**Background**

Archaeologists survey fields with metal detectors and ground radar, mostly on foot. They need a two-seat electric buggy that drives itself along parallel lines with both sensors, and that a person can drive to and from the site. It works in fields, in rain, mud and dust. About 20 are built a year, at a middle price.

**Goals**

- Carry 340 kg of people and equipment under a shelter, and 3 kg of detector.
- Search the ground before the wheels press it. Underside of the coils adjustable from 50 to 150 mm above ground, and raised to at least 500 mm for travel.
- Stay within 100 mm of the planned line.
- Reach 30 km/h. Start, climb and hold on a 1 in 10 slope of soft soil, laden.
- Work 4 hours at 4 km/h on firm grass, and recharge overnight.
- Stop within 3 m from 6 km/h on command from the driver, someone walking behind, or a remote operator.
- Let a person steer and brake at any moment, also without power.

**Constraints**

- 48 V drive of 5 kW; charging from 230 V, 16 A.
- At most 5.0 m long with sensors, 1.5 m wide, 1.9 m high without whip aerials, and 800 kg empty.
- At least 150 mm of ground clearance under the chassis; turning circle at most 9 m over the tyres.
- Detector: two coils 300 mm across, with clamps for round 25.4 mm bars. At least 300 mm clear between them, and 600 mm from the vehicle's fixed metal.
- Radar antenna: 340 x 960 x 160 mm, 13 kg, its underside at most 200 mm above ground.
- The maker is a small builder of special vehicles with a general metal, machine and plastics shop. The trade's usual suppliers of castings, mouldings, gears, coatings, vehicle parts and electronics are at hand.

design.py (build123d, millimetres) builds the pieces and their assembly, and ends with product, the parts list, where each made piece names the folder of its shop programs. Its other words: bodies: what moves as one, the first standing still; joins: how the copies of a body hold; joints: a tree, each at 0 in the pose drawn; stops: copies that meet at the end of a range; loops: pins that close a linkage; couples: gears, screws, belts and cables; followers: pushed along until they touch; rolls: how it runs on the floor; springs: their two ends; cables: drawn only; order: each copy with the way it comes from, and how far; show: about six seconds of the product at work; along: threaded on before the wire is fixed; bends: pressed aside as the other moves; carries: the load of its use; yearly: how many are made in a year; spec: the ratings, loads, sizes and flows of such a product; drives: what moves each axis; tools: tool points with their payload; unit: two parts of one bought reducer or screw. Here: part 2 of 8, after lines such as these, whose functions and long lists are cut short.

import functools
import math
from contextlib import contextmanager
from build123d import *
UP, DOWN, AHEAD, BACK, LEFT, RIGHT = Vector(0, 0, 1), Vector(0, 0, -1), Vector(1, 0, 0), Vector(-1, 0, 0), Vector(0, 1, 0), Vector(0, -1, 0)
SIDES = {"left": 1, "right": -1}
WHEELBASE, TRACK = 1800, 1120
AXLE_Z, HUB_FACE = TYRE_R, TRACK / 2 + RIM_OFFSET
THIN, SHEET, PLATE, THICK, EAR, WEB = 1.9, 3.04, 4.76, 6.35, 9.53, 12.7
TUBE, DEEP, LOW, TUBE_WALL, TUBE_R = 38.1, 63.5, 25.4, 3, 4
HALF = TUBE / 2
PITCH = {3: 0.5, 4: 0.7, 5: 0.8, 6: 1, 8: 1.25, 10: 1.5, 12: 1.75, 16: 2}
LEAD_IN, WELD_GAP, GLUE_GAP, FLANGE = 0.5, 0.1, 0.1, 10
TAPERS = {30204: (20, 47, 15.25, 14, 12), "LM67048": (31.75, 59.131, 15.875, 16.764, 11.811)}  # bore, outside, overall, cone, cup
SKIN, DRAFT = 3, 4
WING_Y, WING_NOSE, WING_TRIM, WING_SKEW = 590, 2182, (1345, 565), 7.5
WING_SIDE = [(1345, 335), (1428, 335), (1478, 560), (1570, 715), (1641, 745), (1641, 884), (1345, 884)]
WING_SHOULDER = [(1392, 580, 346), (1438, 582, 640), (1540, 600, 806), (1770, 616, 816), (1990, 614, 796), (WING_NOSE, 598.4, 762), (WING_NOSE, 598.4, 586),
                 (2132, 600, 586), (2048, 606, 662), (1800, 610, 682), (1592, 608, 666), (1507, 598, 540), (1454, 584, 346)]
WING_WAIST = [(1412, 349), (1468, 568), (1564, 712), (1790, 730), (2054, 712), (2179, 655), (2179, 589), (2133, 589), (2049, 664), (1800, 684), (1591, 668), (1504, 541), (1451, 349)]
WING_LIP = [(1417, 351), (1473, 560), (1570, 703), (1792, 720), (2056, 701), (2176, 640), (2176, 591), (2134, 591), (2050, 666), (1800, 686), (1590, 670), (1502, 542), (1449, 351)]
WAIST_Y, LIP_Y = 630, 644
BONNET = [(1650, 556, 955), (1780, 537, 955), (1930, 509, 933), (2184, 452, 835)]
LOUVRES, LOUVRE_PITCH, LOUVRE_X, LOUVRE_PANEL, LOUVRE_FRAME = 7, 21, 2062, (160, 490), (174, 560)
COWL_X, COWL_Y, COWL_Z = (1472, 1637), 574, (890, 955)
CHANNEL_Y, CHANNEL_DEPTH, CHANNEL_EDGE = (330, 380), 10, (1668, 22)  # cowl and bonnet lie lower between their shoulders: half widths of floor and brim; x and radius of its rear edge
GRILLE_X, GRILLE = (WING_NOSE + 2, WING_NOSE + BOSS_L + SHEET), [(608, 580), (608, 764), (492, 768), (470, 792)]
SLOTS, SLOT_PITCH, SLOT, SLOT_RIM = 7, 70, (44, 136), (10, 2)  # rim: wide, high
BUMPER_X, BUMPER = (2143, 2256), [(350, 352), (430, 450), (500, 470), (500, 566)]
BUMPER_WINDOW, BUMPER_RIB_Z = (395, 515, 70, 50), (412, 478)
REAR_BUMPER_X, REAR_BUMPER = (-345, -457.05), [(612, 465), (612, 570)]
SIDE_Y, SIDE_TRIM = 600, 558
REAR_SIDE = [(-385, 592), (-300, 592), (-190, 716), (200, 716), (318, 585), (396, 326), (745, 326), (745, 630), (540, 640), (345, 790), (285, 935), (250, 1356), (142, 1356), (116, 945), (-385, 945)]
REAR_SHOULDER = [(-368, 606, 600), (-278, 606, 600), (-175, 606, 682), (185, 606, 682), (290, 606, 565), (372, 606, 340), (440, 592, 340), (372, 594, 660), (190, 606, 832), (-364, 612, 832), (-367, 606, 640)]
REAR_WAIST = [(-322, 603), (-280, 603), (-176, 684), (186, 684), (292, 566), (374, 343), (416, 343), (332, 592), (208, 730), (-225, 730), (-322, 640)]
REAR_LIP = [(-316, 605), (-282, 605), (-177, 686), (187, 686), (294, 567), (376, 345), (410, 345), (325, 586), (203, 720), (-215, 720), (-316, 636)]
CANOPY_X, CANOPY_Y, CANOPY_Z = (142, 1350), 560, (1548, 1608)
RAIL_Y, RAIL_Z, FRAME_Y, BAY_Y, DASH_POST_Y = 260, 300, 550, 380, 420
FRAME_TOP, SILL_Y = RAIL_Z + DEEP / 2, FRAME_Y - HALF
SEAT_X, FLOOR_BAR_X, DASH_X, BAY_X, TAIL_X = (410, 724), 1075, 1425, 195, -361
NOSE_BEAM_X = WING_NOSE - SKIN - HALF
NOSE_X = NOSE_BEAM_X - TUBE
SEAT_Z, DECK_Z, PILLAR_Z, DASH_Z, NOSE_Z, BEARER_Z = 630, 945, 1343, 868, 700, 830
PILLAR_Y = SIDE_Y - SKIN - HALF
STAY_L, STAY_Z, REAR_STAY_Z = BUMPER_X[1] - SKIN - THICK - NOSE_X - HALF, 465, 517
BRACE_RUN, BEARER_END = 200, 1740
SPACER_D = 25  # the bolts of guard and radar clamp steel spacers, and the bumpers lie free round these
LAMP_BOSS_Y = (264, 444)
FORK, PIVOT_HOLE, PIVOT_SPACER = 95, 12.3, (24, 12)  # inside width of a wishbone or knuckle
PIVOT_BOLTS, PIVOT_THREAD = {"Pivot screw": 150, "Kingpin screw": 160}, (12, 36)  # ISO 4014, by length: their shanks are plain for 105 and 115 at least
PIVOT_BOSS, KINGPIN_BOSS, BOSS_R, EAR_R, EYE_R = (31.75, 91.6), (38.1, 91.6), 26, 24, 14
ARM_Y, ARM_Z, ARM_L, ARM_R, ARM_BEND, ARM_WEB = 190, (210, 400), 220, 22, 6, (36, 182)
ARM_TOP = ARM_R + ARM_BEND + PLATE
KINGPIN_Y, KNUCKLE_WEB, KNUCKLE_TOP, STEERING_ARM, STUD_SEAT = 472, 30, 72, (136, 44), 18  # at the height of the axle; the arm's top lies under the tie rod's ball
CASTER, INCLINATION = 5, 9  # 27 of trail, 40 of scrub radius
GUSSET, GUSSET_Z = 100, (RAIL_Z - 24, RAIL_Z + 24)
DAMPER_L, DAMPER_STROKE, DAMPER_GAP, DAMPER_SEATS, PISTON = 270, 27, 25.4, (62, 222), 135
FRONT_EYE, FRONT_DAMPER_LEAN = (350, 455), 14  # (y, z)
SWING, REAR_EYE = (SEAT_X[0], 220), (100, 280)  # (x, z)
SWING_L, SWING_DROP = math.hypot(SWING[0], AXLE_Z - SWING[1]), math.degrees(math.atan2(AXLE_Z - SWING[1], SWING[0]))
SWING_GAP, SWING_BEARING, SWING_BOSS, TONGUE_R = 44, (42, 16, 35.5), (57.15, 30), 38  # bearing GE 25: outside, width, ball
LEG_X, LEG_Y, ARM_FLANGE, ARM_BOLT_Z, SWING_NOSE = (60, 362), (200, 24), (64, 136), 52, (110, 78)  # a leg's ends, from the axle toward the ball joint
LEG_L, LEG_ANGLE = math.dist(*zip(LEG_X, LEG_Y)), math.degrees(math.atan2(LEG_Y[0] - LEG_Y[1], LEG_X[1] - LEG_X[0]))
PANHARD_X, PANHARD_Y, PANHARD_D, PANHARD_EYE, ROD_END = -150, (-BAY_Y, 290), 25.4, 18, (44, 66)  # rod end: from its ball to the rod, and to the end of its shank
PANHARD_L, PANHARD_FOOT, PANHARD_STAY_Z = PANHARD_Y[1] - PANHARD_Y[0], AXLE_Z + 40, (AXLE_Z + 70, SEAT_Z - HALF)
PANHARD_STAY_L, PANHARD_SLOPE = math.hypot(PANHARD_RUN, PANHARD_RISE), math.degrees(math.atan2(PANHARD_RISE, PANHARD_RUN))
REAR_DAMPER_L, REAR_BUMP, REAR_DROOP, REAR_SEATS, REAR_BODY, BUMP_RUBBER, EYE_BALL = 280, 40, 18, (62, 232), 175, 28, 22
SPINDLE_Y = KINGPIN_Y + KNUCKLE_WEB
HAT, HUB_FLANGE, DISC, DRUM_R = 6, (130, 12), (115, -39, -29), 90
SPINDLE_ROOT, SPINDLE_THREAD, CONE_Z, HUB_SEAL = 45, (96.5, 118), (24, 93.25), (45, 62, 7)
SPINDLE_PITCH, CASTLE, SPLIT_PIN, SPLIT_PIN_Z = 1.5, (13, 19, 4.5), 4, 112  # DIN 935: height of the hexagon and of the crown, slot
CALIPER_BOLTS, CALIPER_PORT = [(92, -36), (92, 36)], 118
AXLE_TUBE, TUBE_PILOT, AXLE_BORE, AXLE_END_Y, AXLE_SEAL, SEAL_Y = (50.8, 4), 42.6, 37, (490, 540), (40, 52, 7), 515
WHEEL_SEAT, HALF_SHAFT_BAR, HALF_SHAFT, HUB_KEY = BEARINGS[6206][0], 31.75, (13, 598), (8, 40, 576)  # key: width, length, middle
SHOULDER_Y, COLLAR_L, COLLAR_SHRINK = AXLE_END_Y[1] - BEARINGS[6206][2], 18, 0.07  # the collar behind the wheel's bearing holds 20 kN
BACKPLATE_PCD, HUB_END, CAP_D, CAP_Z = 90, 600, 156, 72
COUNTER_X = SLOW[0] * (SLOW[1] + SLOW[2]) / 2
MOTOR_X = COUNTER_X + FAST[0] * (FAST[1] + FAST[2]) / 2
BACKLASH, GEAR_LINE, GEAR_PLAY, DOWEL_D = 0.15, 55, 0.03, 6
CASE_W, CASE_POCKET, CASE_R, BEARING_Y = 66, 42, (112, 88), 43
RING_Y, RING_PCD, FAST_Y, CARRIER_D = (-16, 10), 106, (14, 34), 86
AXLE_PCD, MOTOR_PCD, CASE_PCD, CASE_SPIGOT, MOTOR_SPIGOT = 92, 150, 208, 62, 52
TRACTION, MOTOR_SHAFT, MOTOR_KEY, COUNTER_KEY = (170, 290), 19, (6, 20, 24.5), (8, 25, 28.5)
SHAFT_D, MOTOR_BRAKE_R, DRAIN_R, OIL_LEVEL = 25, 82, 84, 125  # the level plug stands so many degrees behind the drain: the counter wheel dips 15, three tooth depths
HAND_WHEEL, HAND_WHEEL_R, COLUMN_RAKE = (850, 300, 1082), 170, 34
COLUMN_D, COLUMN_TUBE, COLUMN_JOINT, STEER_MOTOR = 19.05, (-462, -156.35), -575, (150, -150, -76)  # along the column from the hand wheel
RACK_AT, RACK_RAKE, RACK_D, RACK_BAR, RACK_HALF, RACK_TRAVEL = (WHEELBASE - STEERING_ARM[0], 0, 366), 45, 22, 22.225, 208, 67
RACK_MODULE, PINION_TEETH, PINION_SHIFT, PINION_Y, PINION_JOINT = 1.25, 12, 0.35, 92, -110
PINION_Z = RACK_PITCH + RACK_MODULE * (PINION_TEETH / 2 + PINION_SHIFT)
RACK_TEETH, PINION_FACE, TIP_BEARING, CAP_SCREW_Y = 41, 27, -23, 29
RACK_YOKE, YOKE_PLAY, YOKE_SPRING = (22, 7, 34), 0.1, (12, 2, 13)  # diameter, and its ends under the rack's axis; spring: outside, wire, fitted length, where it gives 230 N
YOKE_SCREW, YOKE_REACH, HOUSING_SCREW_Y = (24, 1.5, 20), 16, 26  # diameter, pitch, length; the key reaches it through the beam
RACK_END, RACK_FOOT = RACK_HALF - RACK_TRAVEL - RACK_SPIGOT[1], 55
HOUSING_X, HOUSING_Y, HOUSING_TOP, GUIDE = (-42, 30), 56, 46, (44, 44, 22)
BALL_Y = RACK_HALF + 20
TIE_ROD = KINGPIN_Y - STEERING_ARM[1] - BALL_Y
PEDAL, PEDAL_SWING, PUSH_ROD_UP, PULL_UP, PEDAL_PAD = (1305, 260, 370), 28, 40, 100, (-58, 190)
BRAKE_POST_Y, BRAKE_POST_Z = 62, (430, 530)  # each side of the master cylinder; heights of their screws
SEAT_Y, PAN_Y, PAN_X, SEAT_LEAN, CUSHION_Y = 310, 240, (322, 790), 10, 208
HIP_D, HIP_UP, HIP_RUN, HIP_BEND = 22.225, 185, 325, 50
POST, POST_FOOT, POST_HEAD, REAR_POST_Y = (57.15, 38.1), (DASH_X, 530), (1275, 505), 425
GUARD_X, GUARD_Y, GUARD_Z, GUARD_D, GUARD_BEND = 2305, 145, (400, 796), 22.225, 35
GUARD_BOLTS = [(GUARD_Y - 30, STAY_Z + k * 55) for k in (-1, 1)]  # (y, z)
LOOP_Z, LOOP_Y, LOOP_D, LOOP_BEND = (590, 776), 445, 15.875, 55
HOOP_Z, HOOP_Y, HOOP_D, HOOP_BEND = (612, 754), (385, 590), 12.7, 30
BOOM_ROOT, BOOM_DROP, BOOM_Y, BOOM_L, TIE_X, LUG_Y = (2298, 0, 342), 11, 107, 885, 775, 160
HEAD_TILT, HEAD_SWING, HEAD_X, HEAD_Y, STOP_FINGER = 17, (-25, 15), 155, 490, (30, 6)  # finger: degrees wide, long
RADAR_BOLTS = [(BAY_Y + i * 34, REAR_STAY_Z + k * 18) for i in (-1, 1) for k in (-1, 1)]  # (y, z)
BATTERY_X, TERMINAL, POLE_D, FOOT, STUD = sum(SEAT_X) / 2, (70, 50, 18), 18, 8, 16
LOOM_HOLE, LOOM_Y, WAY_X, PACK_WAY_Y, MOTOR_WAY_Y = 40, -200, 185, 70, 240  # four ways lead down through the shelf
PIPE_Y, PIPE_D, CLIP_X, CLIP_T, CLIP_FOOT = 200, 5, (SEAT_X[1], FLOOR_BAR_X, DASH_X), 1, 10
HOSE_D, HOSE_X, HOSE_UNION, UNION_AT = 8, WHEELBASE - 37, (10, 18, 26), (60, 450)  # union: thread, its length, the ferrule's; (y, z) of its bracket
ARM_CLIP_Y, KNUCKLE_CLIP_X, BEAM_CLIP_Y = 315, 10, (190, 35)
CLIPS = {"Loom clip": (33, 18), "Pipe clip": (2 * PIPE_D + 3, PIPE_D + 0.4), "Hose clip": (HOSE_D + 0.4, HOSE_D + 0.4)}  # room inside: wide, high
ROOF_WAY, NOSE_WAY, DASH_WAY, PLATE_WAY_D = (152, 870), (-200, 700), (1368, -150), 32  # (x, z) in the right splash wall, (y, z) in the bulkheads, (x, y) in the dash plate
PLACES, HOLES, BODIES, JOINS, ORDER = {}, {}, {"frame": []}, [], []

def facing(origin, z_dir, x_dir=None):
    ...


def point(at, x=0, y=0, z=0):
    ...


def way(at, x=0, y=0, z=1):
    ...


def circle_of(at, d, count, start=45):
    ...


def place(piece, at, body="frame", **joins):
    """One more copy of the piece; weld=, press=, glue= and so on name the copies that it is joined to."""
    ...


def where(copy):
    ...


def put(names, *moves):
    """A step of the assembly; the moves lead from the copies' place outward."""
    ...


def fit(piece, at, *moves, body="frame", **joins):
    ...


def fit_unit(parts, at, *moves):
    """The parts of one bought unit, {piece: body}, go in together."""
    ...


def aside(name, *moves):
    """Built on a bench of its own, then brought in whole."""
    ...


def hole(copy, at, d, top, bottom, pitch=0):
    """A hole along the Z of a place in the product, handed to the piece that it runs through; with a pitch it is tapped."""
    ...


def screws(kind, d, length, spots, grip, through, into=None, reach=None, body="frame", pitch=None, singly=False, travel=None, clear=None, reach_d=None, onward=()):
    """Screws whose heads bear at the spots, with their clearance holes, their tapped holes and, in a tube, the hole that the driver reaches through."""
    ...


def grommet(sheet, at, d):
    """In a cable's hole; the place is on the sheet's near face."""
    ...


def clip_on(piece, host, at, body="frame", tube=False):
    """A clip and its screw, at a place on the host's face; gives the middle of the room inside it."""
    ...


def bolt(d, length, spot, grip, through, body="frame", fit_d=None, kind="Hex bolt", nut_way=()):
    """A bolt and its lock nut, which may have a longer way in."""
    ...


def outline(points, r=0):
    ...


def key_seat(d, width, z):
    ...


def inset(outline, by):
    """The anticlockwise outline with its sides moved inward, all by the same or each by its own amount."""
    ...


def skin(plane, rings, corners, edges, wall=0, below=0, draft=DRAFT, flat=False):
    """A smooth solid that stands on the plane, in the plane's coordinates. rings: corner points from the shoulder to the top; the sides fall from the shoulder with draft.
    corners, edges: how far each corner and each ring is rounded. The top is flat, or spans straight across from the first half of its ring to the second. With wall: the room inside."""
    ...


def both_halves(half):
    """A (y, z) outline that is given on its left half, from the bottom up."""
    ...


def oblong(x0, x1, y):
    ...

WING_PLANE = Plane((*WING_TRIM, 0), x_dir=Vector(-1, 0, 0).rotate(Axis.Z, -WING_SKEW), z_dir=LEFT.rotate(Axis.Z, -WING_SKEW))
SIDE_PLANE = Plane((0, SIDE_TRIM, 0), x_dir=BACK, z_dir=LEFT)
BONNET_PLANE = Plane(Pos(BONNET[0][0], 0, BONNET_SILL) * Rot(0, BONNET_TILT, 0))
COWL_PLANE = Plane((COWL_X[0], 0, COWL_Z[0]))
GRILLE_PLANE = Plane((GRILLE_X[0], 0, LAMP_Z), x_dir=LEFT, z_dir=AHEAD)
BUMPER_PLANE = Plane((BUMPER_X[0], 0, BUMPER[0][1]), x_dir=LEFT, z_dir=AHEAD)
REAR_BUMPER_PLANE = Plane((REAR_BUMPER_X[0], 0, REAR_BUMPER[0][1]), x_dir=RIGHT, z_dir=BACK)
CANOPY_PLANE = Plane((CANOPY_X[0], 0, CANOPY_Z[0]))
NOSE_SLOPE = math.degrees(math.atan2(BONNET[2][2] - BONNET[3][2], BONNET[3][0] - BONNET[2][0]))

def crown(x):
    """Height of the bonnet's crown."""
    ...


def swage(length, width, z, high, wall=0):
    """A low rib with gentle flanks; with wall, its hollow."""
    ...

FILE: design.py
def flared(plane, outline, y, corners, flare, flare_corners, drafts, blend, wall, below):
    """A flat side with a wheel arch flare that blends out of it."""
    at = lambda points, level: [(x, level, z) for x, z in points]
    shoulder, waist, lip = flare
    side = skin(plane, [at(outline, y), at(inset(outline, 14), y)], corners, [10], wall, below, flat=True)
    arch = skin(plane, [shoulder, at(waist, WAIST_Y), at(lip, LIP_Y), at(inset(lip, 9 if lip is REAR_LIP else -9), LIP_Y)], flare_corners, [18, 6, 6], wall, below + 2, drafts, flat=True)
    both = (side + arch).solid()
    return both.fillet(blend + wall, [edge for edge in new_edges(side, arch, combined=both) if edge.bounding_box().max.Z > 0])


@functools.cache
def wing_form(wall=0, below=2):
    drafts = [DRAFT, DRAFT, 8, 8, 8, WING_SKEW, *[DRAFT] * 7]
    return flared(WING_PLANE, WING_SIDE, WING_Y, [18, 18, 30, 30, 16, 16, 22], (WING_SHOULDER, WING_WAIST, WING_LIP), [20, 70, 60, 100, 100, 22, 22, 18, 70, 100, 55, 60, 18], drafts, 4, wall, below)


@functools.cache
def side_form(wall=0, below=2):
    corners = [18, 18, 40, 40, 40, 18, 24, 24, 60, 60, 60, 18, 18, 24, 18]
    return flared(SIDE_PLANE, REAR_SIDE, SIDE_Y, corners, (REAR_SHOULDER, REAR_WAIST, REAR_LIP), [22, 18, 50, 50, 60, 18, 20, 70, 70, 30, 20], DRAFT, 3, wall, below)


@functools.cache
def bonnet_form(wall=0, below=2):
    def ring(narrow, shorten, drops):
        stations = [(x + shorten * ((k == 0) - (k == 3)), half - narrow) for k, (x, half, _) in enumerate(BONNET)]
        left = [(x, half, crown(x) - drop) for (x, half), drop in zip(stations, drops)]
        return left + [(x, -y, z) for x, y, z in reversed(left)]

    form = skin(BONNET_PLANE, [ring(0, 0, (18, 20, 18, 9)), ring(70, 14, [0] * 4), ring(130, 28, [0] * 4)], [16, 45, 50, 16, 16, 50, 45, 16], [11, 20], wall, below)
    panel = BONNET_PLANE.location.inverse() * Pos(LOUVRE_X, 0, crown(LOUVRE_X)) * Rot(0, NOSE_SLOPE, 0)
    ribs = [Pos(LOUVRE_PITCH * (k - (LOUVRES - 1) / 2), 0) * swage(16, LOUVRE_PANEL[1] - 50 + 5 * k, 3, 2.5, wall) for k in range(LOUVRES)]
    (floor, brim), (edge_x, edge_r), top = CHANNEL_Y, CHANNEL_EDGE, BONNET[0][2]
    hollow = Plane.YZ.offset(edge_x) * outline(both_halves([(floor, top - wall - CHANNEL_DEPTH), (2 * brim - floor, top - wall + CHANNEL_DEPTH)]))
    channel = extrude(hollow, amount=LOUVRE_X - edge_x, dir=AHEAD) + revolve(hollow, Axis((edge_x, 0, top - CHANNEL_DEPTH - edge_r), RIGHT), 65)
    return form - BONNET_PLANE.location.inverse() * channel + panel * (swage(*LOUVRE_FRAME, 0, 1.5, wall) + swage(*LOUVRE_PANEL, 1.5, 1.5, wall) + ribs)


@functools.cache
def cowl_form(wall=0, below=2):
    """A raised block at each end, and a lower middle."""
    def block(border, top, draft=DRAFT):
        return skin(COWL_PLANE, [[(x, y, top) for x, y in inset(border, by)] for by in (0, 16)], [16] * 4, [12], wall, below, draft, flat=True)

    (x0, x1), brim = COWL_X, CHANNEL_Y[1]
    end = block([(x0, brim), (x1, brim), (x1, COWL_Y), (x0, COWL_Y)], COWL_Z[1], [45, DRAFT, DRAFT, DRAFT])
    return block(oblong(x0 + 2, x1 - 2, (brim + COWL_Y) / 2), COWL_Z[1] - CHANNEL_DEPTH) + [end, mirror(end, Plane.XZ)]


def fascia(plane, half, x, edge, wall, below):
    """A flat-faced tray that looks along X."""
    outline = both_halves(half)
    return skin(plane, [[(x, y, z) for y, z in inset(outline, by)] for by in (0, edge + 3)], [16] * len(outline), [edge], wall, below, flat=True)


SLOT_PLACES = GridLocations(SLOT_PITCH, 0, SLOTS, 1).locations


@functools.cache
def grille_form(wall=0, below=2):
    rim = swage(*(size + 2 * SLOT_RIM[0] for size in SLOT), GRILLE_X[1] - GRILLE_X[0], SLOT_RIM[1], wall)
    return fascia(GRILLE_PLANE, GRILLE, GRILLE_X[1], 9, wall, below) + [at * rim for at in SLOT_PLACES]


@functools.cache
def bumper_form(wall=0, below=2):
    face = BUMPER_X[1] - BUMPER_X[0]
    ribs = [Pos(y, z - BUMPER[0][1]) * swage(length, 26, face, 2.8, wall) for y, length in ((-265, 150), (0, 180), (265, 150)) for z in BUMPER_RIB_Z]
    return fascia(BUMPER_PLANE, BUMPER, BUMPER_X[1], 14, wall, below) + ribs


@functools.cache
def rear_bumper_form(wall=0, below=2):
    return fascia(REAR_BUMPER_PLANE, REAR_BUMPER, REAR_BUMPER_X[1], 14, wall, below)


@functools.cache
def canopy_form(wall=0, below=2):
    (x0, x1), top = CANOPY_X, CANOPY_Z[1]
    rings = [[(x, y, z) for x, y in oblong(x0 + rear, x1 - front, CANOPY_Y - side)] for rear, front, side, z in ((0, 0, 0, top - 44), (12, 24, 9, top - 13), (36, 52, 36, top), (60, 76, 60, top))]
    return skin(CANOPY_PLANE, rings, [45] * 4, [8, 12, 10], wall, below, flat=True)


def formed(form):
    """The sheet that is left of a form when its room is taken out and its rim is trimmed."""
    return split(form() - form(SKIN, 12), Plane.XY)


# ======== Layout, in the order of assembly ========
# Every screw that has no lock nut gets thread-locking compound

ALONG, ACROSS, UPRIGHT, FLIP = Rot(0, 0, 0), Rot(0, 0, 90), Rot(0, -90, 0), Rot(180, 0, 0)
FLOOR_TUBE_Z, SEAT_TUBE_Z, DECK_TUBE_Z = FRAME_TOP - HALF, SEAT_Z - HALF, DECK_Z - HALF
RACK = Pos(RACK_AT) * Rot(0, RACK_RAKE, 0)  # X down the pinion, Y along the rack
COLUMN = Pos(HAND_WHEEL) * Rot(0, COLUMN_RAKE - 90, 0)  # Z toward the driver
GEARS = facing((0, 0, AXLE_Z), LEFT, AHEAD.rotate(Axis.Y, -GEAR_LINE))  # X from the axle to the motor, Z to the left
BOOM = Pos(BOOM_ROOT) * Rot(0, BOOM_DROP, 0)
HEAD = Pos(point(BOOM, BOOM_L)) * Rot(0, -HEAD_TILT, 0)
FRONT_TOP = (FRONT_EYE[0] - DAMPER_L * math.sin(math.radians(FRONT_DAMPER_LEAN)), FRONT_EYE[1] + DAMPER_L * math.cos(math.radians(FRONT_DAMPER_LEAN)))
REAR_TOP = (REAR_EYE[0], REAR_EYE[1] + REAR_DAMPER_L)
A_FRAME = Pos(0, 0, AXLE_Z) * Rot(0, SWING_DROP, 0)  # X from the axle to the ball joint
SUPPORT_X = HAND_WHEEL[0] + (HAND_WHEEL[2] - DASH_Z + HALF) / math.tan(math.radians(COLUMN_RAKE)) + PIVOT_BOSS[0] / 2 / math.sin(math.radians(COLUMN_RAKE))
SPAN = {  # where each tube starts and ends
    "Main rail": (SEAT_X[0] + HALF, NOSE_X + HALF),
    "Sill": (SEAT_X[0] + HALF, DASH_X + HALF),
    "Cross tube": (HALF - RAIL_Y, RAIL_Y - HALF),
    "Outrigger": (RAIL_Y + HALF, SILL_Y - HALF),
    "Seat post": (FRAME_TOP, SEAT_Z - TUBE),
    "Rear rail": (TAIL_X + HALF, SEAT_X[0] - HALF),
    "Bay post": (SEAT_Z, DECK_Z - TUBE),
    "Pillar": (DECK_Z, PILLAR_Z),
    "Top bar": (HALF - PILLAR_Y, PILLAR_Y - HALF),
    "Hanger": (REAR_STAY_Z - HALF - 5, SEAT_Z - TUBE),
    "Panhard post": (PANHARD_FOOT, SEAT_Z - TUBE),
    "Dash post": (FRAME_TOP, DASH_Z - TUBE),
    "Brake post": (FRAME_TOP, BRAKE_POST_Z[1] + 30),
    "Nose post": (FRAME_TOP, NOSE_Z + HALF),
    "Bonnet bearer": (DASH_X + HALF, BEARER_END),
    "Column support": (SUPPORT_X, DASH_X - DEEP / 2),
    "Roof side bar": (BAY_X + HALF, POST_HEAD[0] - DEEP / 2),
    "Roof cross bar": (HALF - REAR_POST_Y, REAR_POST_Y - HALF),
}
MIDDLE = {name: sum(span) / 2 for name, span in SPAN.items()}
LENGTH = {name: span[1] - span[0] for name, span in SPAN.items()}
DASH_END = WING_Y - SKIN - THICK
GUARD_FOOT, RADAR_FOOT = BUMPER_X[1] - SKIN + SHEET + PLATE, REAR_BUMPER_X[1] + SKIN - SHEET
HIP_DROP = DOWN.rotate(Axis.Y, 90 - SEAT_LEAN) * (HIP_UP * math.cos(math.radians(SEAT_LEAN)) + HIP_RUN * math.sin(math.radians(SEAT_LEAN)))


def hairpin(span, levels):
    half = (levels[1] - levels[0]) / 2
    return [(0, span[0], half), (0, span[1], half), (0, span[1], -half), (0, span[0], -half)]


BENT = {  # corners of the centre line, bend radius, diameter, wall
    "Hip rail": ([(0, 0, 0), (0, 0, HIP_RUN), tuple(UP * HIP_RUN + HIP_DROP)], HIP_BEND, HIP_D, 1.5),
    "Guard upright": ([(GUARD_FOOT - GUARD_X, 0, 0), (0, 0, 0), (0, 0, GUARD_Z[1] - GUARD_Z[0])], GUARD_BEND, GUARD_D, 2),
    "Guard loop": (hairpin((0, LOOP_Y), LOOP_Z), LOOP_BEND, LOOP_D, 2),
    "Lamp hoop": (hairpin(HOOP_Y, HOOP_Z), HOOP_BEND, HOOP_D, 1.5),
}


def pivot_bushes(boss, length, body):
    """A flanged bush pressed into each end of a boss."""
    for turn in (ALONG, FLIP):
        at = where(boss) * turn * Pos(0, 0, length / 2)
        fit("Pivot bush", at, way(at) * 30, body=body, press=boss)


def pivot_sleeve(at, body):
    """Goes into the bushes before the fork closes over it."""
    fit("Pivot sleeve", at, way(at) * (FORK + 5), body=body)


def pivot_screw(piece, at, body, cheek):
    """The bolt's plain shank bears in both cheeks and clamps the sleeve between them; its thread runs out in a spacer under the nut."""
    far_side = at * FLIP * Pos(0, 0, FORK / 2 + cheek)
    fit(piece, at * Pos(0, 0, FORK / 2 + cheek), way(at) * (PIVOT_BOLTS[piece] + 5), body=body)
    fit("Pivot spacer", far_side, way(far_side) * 50, body=body)
    fit("Pivot nut", far_side * Pos(0, 0, PIVOT_SPACER[1]), way(far_side) * 40, body=body)


def eye_bolt(at, gap, length, cheeks, body):
    """Clamps the ball of a spherical joint between two cheeks."""
    bolt(12, length, at * Pos(0, 0, gap / 2 + PLATE), gap + 2 * PLATE, cheeks, body, PIVOT_HOLE)


def bumper_bolt(length, spacer, skin_copy, thickness, plates, nut_way):
    """Through a plate of that thickness, the spacer in the bumper's skin, and the frame's plate."""
    hole(skin_copy, where(spacer), SPACER_D + 1, SKIN + 1, -1)
    bolt(10, length, where(spacer) * Pos(0, 0, SHEET + thickness), thickness + SHEET + THICK, [spacer, *plates], nut_way=nut_way)


def damper_bolt(centre, axis, lugs, body):
    grip = DAMPER_GAP + 2 * PLATE
    bolt(10, 50, facing(Vector(centre) + axis * grip / 2, axis), grip, lugs, body, 10.3)


def damper(name, eye, top, axis, lugs, body, move):
    """A coil-over, and the bolt of its lower eye."""
    at = Plane(eye, x_dir=axis, z_dir=Vector(top) - Vector(eye)).location
    parts = fit_unit({"Damper body": f"{name} damper", "Damper rod": f"{name} damper rod", "Damper spring": f"{name} damper", "Front bump rubber": f"{name} damper rod"}, at, move)
    damper_bolt(eye, axis, lugs, body)
    DAMPERS[name] = dict(eye=tuple(eye), top=tuple(top), axis=tuple(axis), at=at, arm=body, parts=parts)


def rear_damper(name, eye, top, axis, lugs):
    """A coil-over with a ball in each eye, and the bolt of the lower one."""
    at = Plane(eye, x_dir=axis, z_dir=UP).location
    bodies = {"Rear damper body": f"{name} damper", "Rear damper rod": f"{name} damper rod", "Rear damper spring": f"{name} damper", "Bump rubber": f"{name} damper rod"}
    parts = [place(piece, at, body) for piece, body in bodies.items()]
    put(parts + [place("Damper ball", facing(centre, axis), body) for centre, body in ((eye, "axle"), (top, "frame"))], UP * 80)
    damper_bolt(eye, axis, lugs, "axle")
    REAR_DAMPERS[name] = dict(eye=tuple(eye), top=tuple(top), at=at, parts=parts)


DAMPERS, REAR_DAMPERS, COPY = {}, {}, {}

# ---- Frame: MIG welded in a jig, drilled, then powder coated
rear_cross = fit("Rear cross member", Pos(SEAT_X[0], 0, RAIL_Z) * ACROSS)
rails = {s: fit("Main rail", Pos(MIDDLE["Main rail"], s * RAIL_Y, RAIL_Z), weld=rear_cross) for s in SIDES.values()}
sills = {s: fit("Sill", Pos(MIDDLE["Sill"], s * SILL_Y, FLOOR_TUBE_Z), weld=rear_cross) for s in SIDES.values()}
cross_tubes = {x: fit("Cross tube", Pos(x, 0, FLOOR_TUBE_Z) * ACROSS, weld=list(rails.values())) for x in (SEAT_X[1], FLOOR_BAR_X, DASH_X, NOSE_X)}
outriggers = {(x, s): fit("Outrigger", Pos(x, s * MIDDLE["Outrigger"], FLOOR_TUBE_Z) * ACROSS, weld=[rails[s], sills[s]]) for x in (SEAT_X[1], DASH_X) for s in SIDES.values()}
rack_beam = fit("Rack beam", RACK * Pos(0, 0, -RACK_FOOT - HALF) * ACROSS, weld=list(rails.values()))
bulkheads = [fit("Suspension bulkhead", facing((WHEELBASE + k * (DAMPER_GAP + PLATE) / 2, 0, AXLE_Z), AHEAD, LEFT), UP * 250, weld=list(rails.values())) for k in (-1, 1)]
frame_bosses = [fit("Pivot boss", facing((WHEELBASE, s * ARM_Y, z), AHEAD), AHEAD * 100, weld=bulkheads) for s in SIDES.values() for z in ARM_Z]
hose_brackets = {s: fit("Hose bracket", facing((HOSE_X, s * UNION_AT[0], UNION_AT[1]), RIGHT, AHEAD), BACK * 30, weld=bulkheads[0]) for s in SIDES.values()}
for s in SIDES.values():
    for bulkhead, k in zip(bulkheads, (-1, 1)):
        for z in GUSSET_Z:
            fit("Gusset", facing((WHEELBASE + k * (DAMPER_GAP / 2 + PLATE), s * (RAIL_Y - HALF), z), DOWN * k * s, AHEAD * k), (AHEAD * k + RIGHT * s) * 15, (UP if z > RAIL_Z else DOWN) * 10, AHEAD * k * 20, (UP * 600 if z > RAIL_Z else DOWN * 200), weld=[bulkhead, rails[s]])
swing_cheeks = [fit("Swing bracket", facing((SWING[0], k * (SWING_GAP + PLATE) / 2, SWING[1]), RIGHT, AHEAD), DOWN * 80, weld=rear_cross) for k in (-1, 1)]
tray = fit("Battery tray", Pos(BATTERY_X, 0, FRAME_TOP), weld=list(sills.values()))
rear_posts = {s: fit("Seat post", Pos(SEAT_X[0], s * BAY_Y, MIDDLE["Seat post"]) * UPRIGHT, weld=rear_cross) for s in SIDES.values()}
front_posts = {s: fit("Seat post", Pos(SEAT_X[1], s * SILL_Y, MIDDLE["Seat post"]) * UPRIGHT, weld=sills[s]) for s in SIDES.values()}
seat_rails = [fit("Seat rail", Pos(x, 0, SEAT_TUBE_Z) * Rot(0, 0, turn), weld=list(posts.values())) for x, posts, turn in zip(SEAT_X, (rear_posts, front_posts), (90, -90))]
rear_rails = {s: fit("Rear rail", Pos(MIDDLE["Rear rail"], s * BAY_Y, SEAT_TUBE_Z), weld=seat_rails[0]) for s in SIDES.values()}
tail_beam = fit("Tail beam", Pos(TAIL_X, 0, SEAT_TUBE_Z) * ACROSS, weld=list(rear_rails.values()))
top_lugs, rear_plates, bay_posts, tail_posts, side_bosses = {}, {}, {}, {}, {}
for s in SIDES.values():
    fit("Brace", Pos(SEAT_X[0] - HALF - BRACE_RUN / 2, s * BAY_Y, SEAT_Z - TUBE - BRACE_RUN / 2) * Rot(0, 45, 0), LEFT * s * 80, weld=[rear_rails[s], rear_posts[s]])
    # these two lead the springs' moment from the top of the posts forward into the sills
    fit("Corner plate", facing((SEAT_X[0] - HALF, s * (BAY_Y + HALF), SEAT_TUBE_Z), DOWN * s, BACK), (BACK + LEFT * s) * 20, weld=[rear_rails[s], seat_rails[0]])
    fit("Side truss", facing((SEAT_X[0], s * (FRAME_Y + PLATE / 2), 0), RIGHT, AHEAD), LEFT * s * 40, weld=[seat_rails[0], rear_cross, sills[s]])
    top_lugs[s] = [fit("Damper top lug", facing((REAR_TOP[0], s * BAY_Y + k * (DAMPER_GAP + PLATE) / 2, REAR_TOP[1]), RIGHT, AHEAD), DOWN * 60, weld=rear_rails[s]) for k in (-1, 1)]
    hanger = fit("Hanger", Pos(TAIL_X + TUBE, s * BAY_Y, MIDDLE["Hanger"]) * UPRIGHT, DOWN * 60, weld=rear_rails[s])
    stay = fit("Bumper stay", Pos(TAIL_X + HALF - STAY_L / 2, s * BAY_Y, REAR_STAY_Z), BACK * 80, weld=hanger)
    rear_plates[s] = fit("Rear bumper plate", facing((TAIL_X + HALF - STAY_L, s * BAY_Y, REAR_STAY_Z), BACK, RIGHT), BACK * 40, weld=stay)
    bay_posts[s] = fit("Bay post", Pos(BAY_X, s * BAY_Y, MIDDLE["Bay post"]) * UPRIGHT, weld=rear_rails[s])
    tail_posts[s] = fit("Bay post", Pos(TAIL_X, s * SILL_Y, MIDDLE["Bay post"]) * UPRIGHT, weld=tail_beam)
    side_bosses[s] = [fit("Panel boss", facing((x, s * FRAME_Y, z), LEFT * s), LEFT * s * 30, weld=post)
                      for post, x, z in ((front_posts[s], SEAT_X[1] - 7, 400), (front_posts[s], SEAT_X[1] - 7, 560), (tail_posts[s], TAIL_X + 7, 885))]
panhard_post = fit("Panhard post", Pos(PANHARD_X, PANHARD_Y[0], MIDDLE["Panhard post"]) * UPRIGHT, DOWN * 60, weld=rear_rails[-1])
fit("Panhard stay", Pos(PANHARD_X, 0, sum(PANHARD_STAY_Z) / 2) * ACROSS * Rot(0, -PANHARD_SLOPE, 0), DOWN * 80, weld=[panhard_post, rear_rails[1]])
panhard_cheeks = [fit("Panhard cheek", facing((PANHARD_X + k * (TUBE + PLATE) / 2, PANHARD_Y[0], AXLE_Z), AHEAD, LEFT), AHEAD * k * 30, weld=panhard_post) for k in (-1, 1)]
deck_beam = fit("Tail beam", Pos(TAIL_X, 0, DECK_TUBE_Z) * ACROSS, weld=list(tail_posts.values()))
back_beam = fit("Back beam", Pos(BAY_X, 0, DECK_TUBE_Z) * ACROSS, weld=list(bay_posts.values()))
pillars = {s: fit("Pillar", Pos(BAY_X, s * PILLAR_Y, MIDDLE["Pillar"]) * Rot(0, 0, 90 - 90 * s) * UPRIGHT, weld=back_beam) for s in SIDES.values()}
top_bar = fit("Top bar", Pos(BAY_X, 0, PILLAR_Z - HALF) * ACROSS, weld=list(pillars.values()))
dash_posts = {s: fit("Dash post", Pos(DASH_X, s * DASH_POST_Y, MIDDLE["Dash post"]) * UPRIGHT, weld=outriggers[DASH_X, s]) for s in SIDES.values()}
brake_posts = {k: fit("Brake post", Pos(DASH_X, PEDAL[1] + k * BRAKE_POST_Y, MIDDLE["Brake post"]) * UPRIGHT, weld=foot) for k, foot in ((-1, cross_tubes[DASH_X]), (1, outriggers[DASH_X, 1]))}
bearers = {s: fit("Bonnet bearer", Pos(MIDDLE["Bonnet bearer"], s * DASH_POST_Y, BEARER_Z - HALF - 1), AHEAD * 60, weld=dash_posts[s]) for s in SIDES.values()}
dash_beam = fit("Dash beam", Pos(DASH_X, 0, DASH_Z - HALF) * ACROSS, weld=list(dash_posts.values()))
wing_plates = {s: fit("Wing plate", facing((DASH_X + 45, s * (DASH_END + THICK / 2), DASH_Z - HALF), RIGHT, AHEAD), LEFT * s * 30, weld=dash_beam) for s in SIDES.values()}
support = fit("Column support", Pos(MIDDLE["Column support"], HAND_WHEEL[1], DASH_Z - HALF), BACK * 60, weld=dash_beam)
column_tube = fit("Column tube", COLUMN, way(COLUMN) * 150, weld=support)
for k in (-1, 1):
    fit("Column cheek", facing(Vector(HAND_WHEEL) + LEFT * k * (PIVOT_BOSS[0] + PLATE) / 2, RIGHT, AHEAD), LEFT * k * 30, weld=[support, column_tube])
post_pads = {(x, s): fit("Post pad", Pos(x, s * y, z), UP * 30, weld=beam) for beam, x, y, z in ((dash_beam, *POST_FOOT, DASH_Z), (top_bar, BAY_X, REAR_POST_Y, PILLAR_Z)) for s in SIDES.values()}
motor_plate = fit("Steering motor plate", COLUMN * Pos(0, 0, COLUMN_TUBE[1]), way(COLUMN) * 40, weld=column_tube)
nose_posts = {s: fit("Nose post", Pos(NOSE_X, s * RAIL_Y, MIDDLE["Nose post"]) * UPRIGHT, weld=rails[s]) for s in SIDES.values()}
nose_beam = fit("Nose beam", Pos(NOSE_BEAM_X, 0, NOSE_Z) * ACROSS, weld=list(nose_posts.values()))
lamp_bosses = [fit("Panel boss", facing((NOSE_BEAM_X + HALF, s * y, NOSE_Z), AHEAD), AHEAD * 30, weld=nose_beam) for s in SIDES.values() for y in LAMP_BOSS_Y]
stays = [fit("Bumper stay", Pos(NOSE_X + HALF + STAY_L / 2, s * RAIL_Y, STAY_Z), AHEAD * 80, weld=nose_posts[s]) for s in SIDES.values()]
bumper_plate = fit("Bumper plate", facing((NOSE_X + HALF + STAY_L, 0, STAY_Z), AHEAD, LEFT), AHEAD * 40, weld=stays)
guard_spacers = {s: [fit("Bumper spacer", facing((GUARD_FOOT - PLATE - SHEET, s * y, z), AHEAD), AHEAD * 20, weld=bumper_plate) for y, z in GUARD_BOLTS] for s in SIDES.values()}
radar_spacers = {s: [fit("Bumper spacer", facing((RADAR_FOOT + SHEET, s * y, z), BACK), BACK * 20, weld=rear_plates[s]) for y, z in RADAR_BOLTS] for s in SIDES.values()}
for boss in frame_bosses:
    pivot_bushes(boss, PIVOT_BOSS[1], "frame")
# The loom and the rear brake pipes pass through the cross member and lie under the cross tubes, above the rails' underside
for bulkhead, k in zip(bulkheads, (-1, 1)):
    grommet(bulkhead, facing((WHEELBASE + k * (DAMPER_GAP / 2 + PLATE), *NOSE_WAY), AHEAD * k), PLATE_WAY_D)
    for y, d in ((LOOM_Y, LOOM_HOLE), (PIPE_Y, 20)):
        grommet(rear_cross, facing((SEAT_X[0] + k * HALF, y, RAIL_Z), AHEAD * k), d)
for piece, y, out in (("Loom clip", LOOM_Y, RIGHT), ("Pipe clip", PIPE_Y, LEFT)):
    for x in CLIP_X:
        clip_on(piece, cross_tubes[x], facing(Vector(x, y, FRAME_TOP - TUBE) - out * (CLIP_FOOT + CLIPS[piece][0] / 2), DOWN, out), tube=True)
# The front brake pipes follow the rack beam to two unions, where the hoses begin
BEAM_CLIPS = [clip_on("Pipe clip", rack_beam, RACK * facing((-HALF, y, -RACK_FOOT - HALF - 8), BACK, UP), tube=True) for y in BEAM_CLIP_Y]
UNIONS = {s: facing((HOSE_X, s * (UNION_AT[0] + SHEET / 2), UNION_AT[1]), LEFT * s) for s in SIDES.values()}
for s, at in UNIONS.items():
    hole(hose_brackets[s], at, HOSE_UNION[0] + 0.5, 1, -SHEET - 1)
    fit("Hose union", at, way(at) * 25)
    fit("Thin nut M10x1", at * Pos(0, 0, -SHEET) * FLIP, way(at) * -25)
# Each lead of the pack has a way of its own through the rear seat rail
for s in SIDES.values():
    for k in (-1, 1):
        grommet(seat_rails[0], facing((SEAT_X[0] + k * HALF, s * PACK_WAY_Y, SEAT_TUBE_Z), AHEAD * k), 20)

# ---- Rear axle: gear case, tubes, half shafts, drums, A-frame and Panhard rod
# Case and tubes hold 1.7 l of oil, which both wheels carry to their meshes; the counter shaft's bearings, above the oil, are sealed and greased for life
# The case's joint, the motor's face and the axle flanges are closed with anaerobic sealant
CASE_SCREWS = [Rot(0, 0, angle) * Pos(CASE_PCD / 2, 0) for angle in (180, 130, -130, 80, -80)] + [Pos(85, 90), Pos(85, -90)]
CASE_DOWELS = [Rot(0, 0, 155) * Pos(CASE_PCD / 2, 0), Pos(235, -48)]


def bearing(size, at, outer, inner, *moves):
    """A ball bearing whose rings are pressed into, or onto, (copy, body)."""
    return put([place(f"Bearing {size} outer ring", at, outer[1], press=outer[0] or []), place(f"Bearing {size} inner ring", at, inner[1], press=inner[0] or [])], *moves)

with aside("rear axle", DOWN * 500):
    right_case = fit("Right gear case", GEARS, RIGHT * 100, body="axle")
    for spot in CASE_DOWELS:
        hole(right_case, GEARS * spot, DOWEL_D, 0, -10)
        fit("Dowel", GEARS * spot * Pos(0, 0, -10), LEFT * 30, body="axle", press=right_case)
    COUNTER = GEARS * Pos(COUNTER_X, 0)
    counter_bearing = bearing(6204, COUNTER * FLIP * Pos(0, 0, BEARING_Y), (right_case, "axle"), (None, "counter shaft"), LEFT * 130)
    with aside("differential", LEFT * 130):
        carrier, *side_gears = put([place("Differential carrier", GEARS, "differential"), place("Differential side gear", GEARS, "left rear wheel"), place("Differential side gear", GEARS * FLIP, "right rear wheel")], LEFT * 100)
        ring_gear = fit("Ring gear", GEARS, LEFT * 90, body="differential")
        screws("Cap screw", 8, 25, circle_of(GEARS * Pos(0, 0, RING_Y[0] - FLANGE) * FLIP, RING_PCD, 6, 0), FLANGE, [carrier], ring_gear, body="differential")
        carrier_bearings = [bearing(6009, GEARS * turn * Pos(0, 0, BEARING_Y), (None, "axle"), (carrier, "differential"), way(GEARS * turn) * 30) for turn in (ALONG, FLIP)]
    counter_shaft = fit("Counter shaft", COUNTER, LEFT * 130, body="counter shaft", press=counter_bearing[1])
    fit("Key 8x7x25", COUNTER * key_seat(SHAFT_D, 8, COUNTER_KEY[2]), way(GEARS, 1, 0, 0) * 12, LEFT * 60, body="counter shaft", press=counter_shaft)
    counter_wheel = fit("Counter wheel", COUNTER, LEFT * 70, body="counter shaft", press=counter_shaft)  # shrunk on: the fit carries 370 N m, the key is a reserve
    bearing(6204, COUNTER * Pos(0, 0, BEARING_Y), (None, "axle"), (counter_shaft, "counter shaft"), LEFT * 30)
    left_case = fit("Left gear case", GEARS * FLIP, LEFT * 80, body="axle")  # slides over the two floating rings
    JOINS.append([carrier_bearings[1][0], right_case, "press"])
    for spot in CASE_DOWELS:
        hole(left_case, GEARS * spot, DOWEL_D, 0, 12)
    screws("Cap screw", 6, 80, [GEARS * spot * Pos(0, 0, -CASE_W) * FLIP for spot in CASE_SCREWS], CASE_W, [right_case], left_case, body="axle")
    for piece, spot in (("Breather plug", Pos(MOTOR_X, 0)), *(("Oil plug", Rot(0, 0, 90 + GEAR_LINE + turn) * Pos(DRAIN_R, 0)) for turn in (0, OIL_LEVEL))):
        at = GEARS * spot * Pos(0, 0, -CASE_W) * FLIP
        hole(right_case, at, 16, 0, -CASE_W + CASE_POCKET - 1, 1.5)
        fit(piece, at, RIGHT * 30, body="axle")
    MOTOR = GEARS * Pos(MOTOR_X, 0)
    with aside("traction motor", LEFT * 80):
        motor, rotor, _ = fit_unit({"Traction motor": "axle", "Traction rotor": "traction rotor", "Motor brake": "axle"}, MOTOR, LEFT * 100)
        fit("Key 6x6x20", MOTOR * key_seat(MOTOR_SHAFT, 6, MOTOR_KEY[2]), way(GEARS, 1, 0, 0) * 15, body="traction rotor", press=rotor)
        motor_pinion = fit("Motor pinion", MOTOR, RIGHT * 40, body="traction rotor", press=rotor)
        at = MOTOR * Pos(0, 0, FAST_Y[0] - 1) * FLIP
        washer = fit("Pinion washer", at, RIGHT * 20, body="traction rotor")
        screws("Cap screw", 6, 16, [at * Pos(0, 0, SHEET)], SHEET + 0.5, [washer], rotor, body="traction rotor")
    screws("Cap screw", 8, 150, circle_of(MOTOR * Pos(0, 0, -CASE_W) * FLIP, MOTOR_PCD, 3, 0), 2 * CASE_W, [right_case, left_case], motor, body="axle")
    arm_pads = {}
    for side, s in SIDES.items():
        out, wheel, case = LEFT * s, f"{side} rear wheel", left_case if s > 0 else right_case
        END = GEARS if s > 0 else GEARS * FLIP
        dowels = circle_of(END * Pos(0, 0, CASE_W), AXLE_PCD, 2, 90)
        for at in dowels:
            hole(case, at, DOWEL_D, 0, -12)
            fit("Dowel", at * Pos(0, 0, -12), out * 30, body="axle", press=case)
        with aside(f"{side} axle tube", out * 40):
            tube = fit("Axle tube", END, out * 50, body="axle")
            plates = [fit("Trailing plate", A_FRAME * facing((0, s * (LEG_Y[0] + k * (TUBE + PLATE) / 2), 0), RIGHT, AHEAD), out * -170, body="axle", weld=tube) for k in (1, -1)]
            arm_pads[s] = fit("Arm flange", A_FRAME * facing((LEG_X[0] - 2 * EAR, s * LEG_Y[0], 0), AHEAD, LEFT), AHEAD * 30, body="axle", weld=plates)
            lugs = [fit("Spring lug", facing((0, s * BAY_Y + k * s * (DAMPER_GAP + PLATE) / 2, AXLE_Z), RIGHT, AHEAD), out * 150, body="axle", weld=tube) for k in (-1, 1)]
            if s > 0:
                panhard_lugs = [fit("Panhard lug", Pos(PANHARD_X, PANHARD_Y[1], AXLE_Z + k * (TUBE + PLATE) / 2), BACK * 30, body="axle", weld=tube) for k in (-1, 1)]
            flange = fit("Axle flange", END, out * -30, body="axle", weld=tube)
            axle_end = fit("Axle end", END, out * 30, body="axle", weld=tube)
            fit("Axle seal", END * Pos(0, 0, SEAL_Y + AXLE_SEAL[2]) * FLIP, out * 40, body="axle", press=axle_end)  # open toward the oil
        for at in dowels:
            hole(flange, at, DOWEL_D, FLANGE + 0.5, -0.5)
        screws("Cap screw", 8, 25, circle_of(END * Pos(0, 0, CASE_W + FLANGE), AXLE_PCD, 4), FLANGE, [flange], case, body="axle", singly=True)
        with aside(f"{side} half shaft", out * 560):
            shaft = fit("Half shaft", END, out * 50, body=wheel)
            fit("Bearing collar", END, out * 100, body=wheel, press=shaft)
            bearing(6206, END * Pos(0, 0, SHOULDER_Y), (axle_end, "axle"), (shaft, wheel), out * 90)
            fit("Key 8x7x40", END * key_seat(WHEEL_SEAT, 8, HUB_KEY[2]), way(END, 1, 0, 0) * 15, body=wheel, press=shaft)
        backplate = fit("Drum brake", END * Pos(0, 0, AXLE_END_Y[1]), out * 80, body="axle")
        screws("Cap screw", 8, 16, circle_of(END * Pos(0, 0, AXLE_END_Y[1] + 4), BACKPLATE_PCD, 4), 4, [backplate], axle_end, body="axle")
        hub = fit("Rear hub", END, out * 80, body=wheel, press=shaft)  # shrunk on: the fit carries 1100 N m, the key is a reserve
        washer = fit("Hub washer", END * Pos(0, 0, HUB_END), out * 20, body=wheel)
        screws("Lock bolt", 10, 30, [END * Pos(0, 0, HUB_END + PLATE)], HUB_END + PLATE - HALF_SHAFT[1], [washer], shaft, body=wheel)
        COPY[wheel] = dict(hub=hub, rotor=fit("Brake drum", END * Pos(0, 0, HUB_FACE - HAT), out * 70, body=wheel), at=END * Pos(0, 0, TRACK / 2))
        rear_damper(f"{side} rear", (REAR_EYE[0], s * BAY_Y, REAR_EYE[1]), (REAR_TOP[0], s * BAY_Y, REAR_TOP[1]), out, lugs)
    SWING_EYE, arm_feet = A_FRAME * facing((SWING_L, 0, 0), LEFT, AHEAD), {}
    with aside("A-frame", way(A_FRAME, 1, 0, 0) * 200):
        nose = fit("Swing nose", A_FRAME * facing((LEG_X[1], 0, 0), AHEAD, LEFT), body="axle")
        tongue = fit("Swing tongue", SWING_EYE, AHEAD * 30, body="axle", weld=nose)
        swing_boss = fit("Swing boss", SWING_EYE, LEFT * 40, body="axle", weld=tongue)
        for s in SIDES.values():
            leg = fit("Swing leg", A_FRAME * facing((sum(LEG_X) / 2, s * sum(LEG_Y) / 2, 0), (LEFT * s).rotate(Axis.Z, -s * LEG_ANGLE), AHEAD.rotate(Axis.Z, -s * LEG_ANGLE)), BACK * 30, body="axle", weld=nose)
            arm_feet[s] = fit("Arm flange", where(arm_pads[s]) * Pos(0, 0, EAR), BACK * 30, body="axle", weld=leg)
        put([place("Swing bearing", SWING_EYE, "axle", press=swing_boss), place("Swing ball", SWING_EYE)], LEFT * 50)
        fit("Circlip", SWING_EYE * Pos(0, 0, SWING_BEARING[1] / 2), LEFT * 25, body="axle", snap=swing_boss)
    for s in SIDES.values():
        for k in (-1, 1):
            bolt(12, 35, where(arm_feet[s]) * Pos(0, k * ARM_BOLT_Z, EAR), 2 * EAR, [arm_feet[s], arm_pads[s]], "axle")
eye_bolt(SWING_EYE, SWING_GAP, 70, swing_cheeks, "frame")
for side, s in SIDES.items():
    damper_bolt(REAR_DAMPERS[f"{side} rear"]["top"], LEFT * s, top_lugs[s], "frame")
PANHARD_EYES = [facing((PANHARD_X, y, AXLE_Z), axis, inward) for y, axis, inward in zip(PANHARD_Y, (BACK, UP), (LEFT, RIGHT))]  # X along the rod
with aside("Panhard rod", LEFT * 50, BACK * 80, DOWN * 200):
    panhard = fit("Panhard rod", facing((PANHARD_X, PANHARD_Y[0], AXLE_Z), LEFT), body="panhard rod")
    for eye, body in zip(PANHARD_EYES, ("frame", "axle")):
        face = eye * Pos(ROD_END[0], 0) * Rot(0, -90, 0)
        hole(panhard, face, 16, 0, ROD_END[0] - ROD_END[1] - 3, PITCH[16])
        with aside(f"rod end on the {body}", way(face) * 30):
            fit_unit({"Rod end": "panhard rod", "Rod end ball": body}, eye, UP * 50)
            fit("Thin nut M16", face, way(face) * -35, body="panhard rod")
for eye, cheeks, body in zip(PANHARD_EYES, (panhard_cheeks, panhard_lugs), ("frame", "axle")):
    eye_bolt(eye, TUBE, 70, cheeks, body)

# ---- Front suspension, knuckles, hubs and discs
for side, s in SIDES.items():
    out, carrier_body, knuckle, wheel = LEFT * s, f"{side} carrier", f"{side} knuckle", f"{side} front wheel"
    STUB = Pos(WHEELBASE, s * KINGPIN_Y, AXLE_Z)
    KING = STUB * Rot(0, -CASTER, 0) * Rot(s * INCLINATION, 0, 0)  # its top leans back and inward
    SPINDLE = facing((WHEELBASE, s * SPINDLE_Y, AXLE_Z), out, AHEAD)
    arms = [Plane((WHEELBASE, s * ARM_Y, z), x_dir=out, z_dir=UP).location for z in ARM_Z]
    for arm, level in zip(arms, ("lower", "upper")):
        pivot_sleeve(arm * Rot(-90, 0, 0), f"{side} {level} arm")
    fit("Wishbone", arms[0], out * 280, body=f"{side} lower arm")
    with aside(f"{side} upper arm", out * 280):
        upper = fit("Wishbone", arms[1], body=f"{side} upper arm")
        lugs = [fit("Damper foot lug", facing((WHEELBASE + k * (DAMPER_GAP + PLATE) / 2, s * FRONT_EYE[0], FRONT_EYE[1]), AHEAD, LEFT), UP * 40, body=f"{side} upper arm", weld=upper) for k in (-1, 1)]
        arm_clip = clip_on("Hose clip", upper, facing((HOSE_X + CLIP_FOOT + CLIPS["Hose clip"][0] / 2, s * ARM_CLIP_Y, ARM_Z[1] + ARM_TOP), UP, BACK), f"{side} upper arm")
    with aside(f"{side} carrier", out * 80):
        web = fit("Carrier plate", STUB * facing((0, 0, 0), AHEAD * s, out), body=carrier_body)
        king_boss = fit("Kingpin boss", KING, out * 40, body=carrier_body, weld=web)
        bosses = [fit("Pivot boss", facing((WHEELBASE, s * (ARM_Y + ARM_L), z), AHEAD), AHEAD * 100, body=carrier_body, weld=web) for z in ARM_Z]
        for boss in bosses:
            pivot_bushes(boss, PIVOT_BOSS[1], carrier_body)
        pivot_bushes(king_boss, KINGPIN_BOSS[1], carrier_body)
        pivot_sleeve(KING, knuckle)
        for arm, level in zip(arms, ("lower", "upper")):
            pivot_sleeve(arm * Pos(ARM_L, 0) * Rot(-90, 0, 0), f"{side} {level} arm")
    for arm, level in zip(arms, ("lower", "upper")):
        for along in (0, ARM_L):
            pivot_screw("Pivot screw", arm * Pos(along, 0) * Rot(-90 * s, 0, 0), f"{side} {level} arm", PLATE)
    damper(f"{side} front", (WHEELBASE, s * FRONT_EYE[0], FRONT_EYE[1]), (WHEELBASE, s * FRONT_TOP[0], FRONT_TOP[1]), AHEAD, lugs, f"{side} upper arm", out * 300)
    damper_bolt(DAMPERS[f"{side} front"]["top"], AHEAD, bulkheads, "frame")
    with aside(f"{side} knuckle", way(KING, 0, s, 0) * 80):
        knuckle_web = fit("Knuckle web", SPINDLE, body=knuckle)
        spindle = fit("Spindle", SPINDLE, out * 30, body=knuckle, weld=knuckle_web)
        for piece, k in (("Upper knuckle ear", 1), ("Knuckle ear", -1)):
            fit(piece, KING * facing((0, 0, k * (FORK + EAR) / 2), UP * s, AHEAD), out * -40, body=knuckle, weld=knuckle_web)
        steering_arm = fit("Steering arm", facing((WHEELBASE, s * KINGPIN_Y, RACK_AT[2] - STUD_SEAT - EAR / 2), UP * s, AHEAD), out * -40, body=knuckle, weld=knuckle_web)
    pivot_screw("Kingpin screw", KING, knuckle, EAR)
    knuckle_clip = clip_on("Hose clip", knuckle_web, facing((WHEELBASE + KNUCKLE_CLIP_X, s * (SPINDLE_Y + WEB / 2), AXLE_Z + KNUCKLE_TOP), UP, -out), knuckle)
    COPY[f"{side} hose"] = dict(arm=arm_clip, knuckle=knuckle_clip)
    with aside(f"{side} front hub", out * 120):
        hub = fit("Front hub", SPINDLE, out * 50, body=wheel)
        at = SPINDLE * Pos(0, 0, CONE_Z[0] + TAPERS["LM67048"][2]) * FLIP
        put([place("Bearing LM67048 cup", at, wheel, press=hub), place("Bearing LM67048 cone", at, knuckle)], out * -40)
        fit("Hub seal", SPINDLE * Pos(0, 0, CONE_Z[0] - 7.5), out * -20, body=wheel, press=hub)
    at = SPINDLE * Pos(0, 0, CONE_Z[1] - 15.25)
    put([place("Bearing 30204 cup", at, wheel, press=hub), place("Bearing 30204 cone", at, knuckle)], out * 50)
    fit("Washer M16", SPINDLE * Pos(0, 0, CONE_Z[1]), out * 35, body=knuckle)
    fit("Castle nut", SPINDLE * Pos(0, 0, CONE_Z[1] + 3), out * 30, body=knuckle)  # set for the bearings' play; two holes give twelve steps a turn
    for turn in (0, 90):
        hole(spindle, SPINDLE * Pos(0, 0, SPLIT_PIN_Z) * Rot(0, 0, turn) * Rot(0, 90, 0), SPLIT_PIN, 9, -9)
    fit("Split pin", SPINDLE * Pos(0, 0, SPLIT_PIN_Z), AHEAD * 40, body=knuckle, stake=spindle)
    fit("Grease cap", SPINDLE * Pos(0, 0, HUB_END - SPINDLE_Y), out * 35, body=wheel, press=hub)
    disc = fit("Brake disc", SPINDLE * Pos(0, 0, HUB_FACE - HAT - SPINDLE_Y), out * 100, body=wheel)
    caliper = fit("Brake caliper", SPINDLE * Pos(0, 0, WEB), AHEAD * 80, body=knuckle)
    screws("Hex bolt", 10, 30, [SPINDLE * Pos(x, y) * FLIP for x, y in CALIPER_BOLTS], WEB, [knuckle_web], caliper, body=knuckle)
    COPY[wheel] = dict(hub=hub, rotor=disc, at=SPINDLE * Pos(0, 0, TRACK / 2 - SPINDLE_Y), arm=steering_arm, king=KING)

# ---- Steering rack, tie rods, jointed shaft, column, motor and hand wheel
PINION = RACK * Pos(0, PINION_Y, PINION_Z) * Rot(0, -90, 0)  # Z up the pinion shaft
with aside("steering gear", UP * 150, LEFT * 1100):
    housing = fit("Pinion housing", RACK)
    fit("Rack cover", RACK * Rot(-90, 0, 0), RIGHT * 30)
    guide = fit("Rack guide", RACK, RIGHT * 30)
    rack_bushes = {s: fit(piece, RACK * facing((0, s * RACK_END, 0), LEFT * s), LEFT * s * 30, press=block) for s, piece, block in ((1, "Rack stop", housing), (-1, "Rack bush", guide))}
    tip_bearing = bearing(6001, PINION * Pos(0, 0, TIP_BEARING), (housing, "frame"), (None, "steering pinion"), way(PINION) * 80)
    rack = fit("Rack", RACK, LEFT * 400, body="rack")
    pinion = fit("Steering pinion", PINION, way(PINION) * 80, body="steering pinion", press=tip_bearing[1])
    bearing(6004, PINION * Pos(0, 0, -HOUSING_X[0] - 12), (housing, "frame"), (pinion, "steering pinion"), way(PINION) * 65)
    cap = fit("Pinion cap", PINION * Pos(0, 0, -HOUSING_X[0]), way(PINION) * 50)
    screws("Cap screw", 5, 12, [PINION * Pos(0, k * CAP_SCREW_Y, SHEET - HOUSING_X[0]) for k in (-1, 1)], SHEET, [cap], housing)
    # the screw is run in until the yoke is solid, and backed off by its play
    UNDER_RACK = RACK * Pos(0, PINION_Y) * FLIP
    yoke_seat = UNDER_RACK * Pos(0, 0, RACK_YOKE[2] + YOKE_PLAY)
    hole(housing, UNDER_RACK, RACK_YOKE[0], RACK_FOOT, 4)
    hole(housing, UNDER_RACK, YOKE_SCREW[0], RACK_FOOT, RACK_YOKE[2] - 3, YOKE_SCREW[1])
    hole(rack_beam, UNDER_RACK, YOKE_REACH, RACK_FOOT + TUBE + 1, RACK_FOOT - 1)
    hole(fit("Rack yoke", UNDER_RACK * FLIP, way(UNDER_RACK) * 55), yoke_seat, YOKE_SPRING[0] + 0.5, 0, -YOKE_SPRING[2])
    fit("Yoke spring", yoke_seat * FLIP, way(UNDER_RACK) * 40)
    fit("Yoke screw", yoke_seat, way(UNDER_RACK) * 30)
    for side, s in SIDES.items():
        out, tie = LEFT * s, f"{side} tie rod"
        inner = facing((RACK_AT[0], s * BALL_Y, RACK_AT[2]), out, AHEAD)
        outer = Plane((RACK_AT[0], s * (BALL_Y + TIE_ROD), RACK_AT[2]), x_dir=-out, z_dir=UP).location
        hole(rack, inner, 12, RACK_HALF - BALL_Y, RACK_HALF - BALL_Y - 21, PITCH[12])
        hole(COPY[f"{side} front wheel"]["arm"], outer, 10.2, -10, -40)
        COPY[tie] = dict(inner=inner.position, outer=outer.position, socket=fit_unit({"Inner ball socket": "rack", "Tie rod": tie}, inner, out * 30)[0])
        COPY[tie]["bellows"] = fit("Rack bellows", inner, out * 350, clamp=rack_bushes[s])
        fit("Thin nut M12", inner * Pos(0, 0, TIE_ROD - 66), out * 45, body=tie)
        fit_unit({"Tie rod end": tie, "Ball stud": f"{side} knuckle"}, outer, out * 40)
for side in SIDES:
    ball = COPY[f"{side} tie rod"]["outer"]
    fit("Lock nut M10", Pos(ball.X, ball.Y, ball.Z - STUD_SEAT - EAR) * FLIP, DOWN * 25, body=f"{side} knuckle")
for block, places in ((housing, (PINION_Y - HOUSING_SCREW_Y, PINION_Y + HOUSING_SCREW_Y)), (guide, (10 - RACK_END, GUIDE[1] - 12 - RACK_END))):
    screws("Cap screw", 8, 16, [RACK * Pos(0, y, -RACK_FOOT - TUBE_WALL) * FLIP for y in places], TUBE_WALL, [rack_beam], block, reach=rack_beam)

UPPER_JOINT, LOWER_JOINT = point(COLUMN, z=COLUMN_JOINT), point(PINION, z=-PINION_JOINT)
MID_WAY = (LOWER_JOINT - UPPER_JOINT).normalized()
CROSS, YOKES = {}, {}
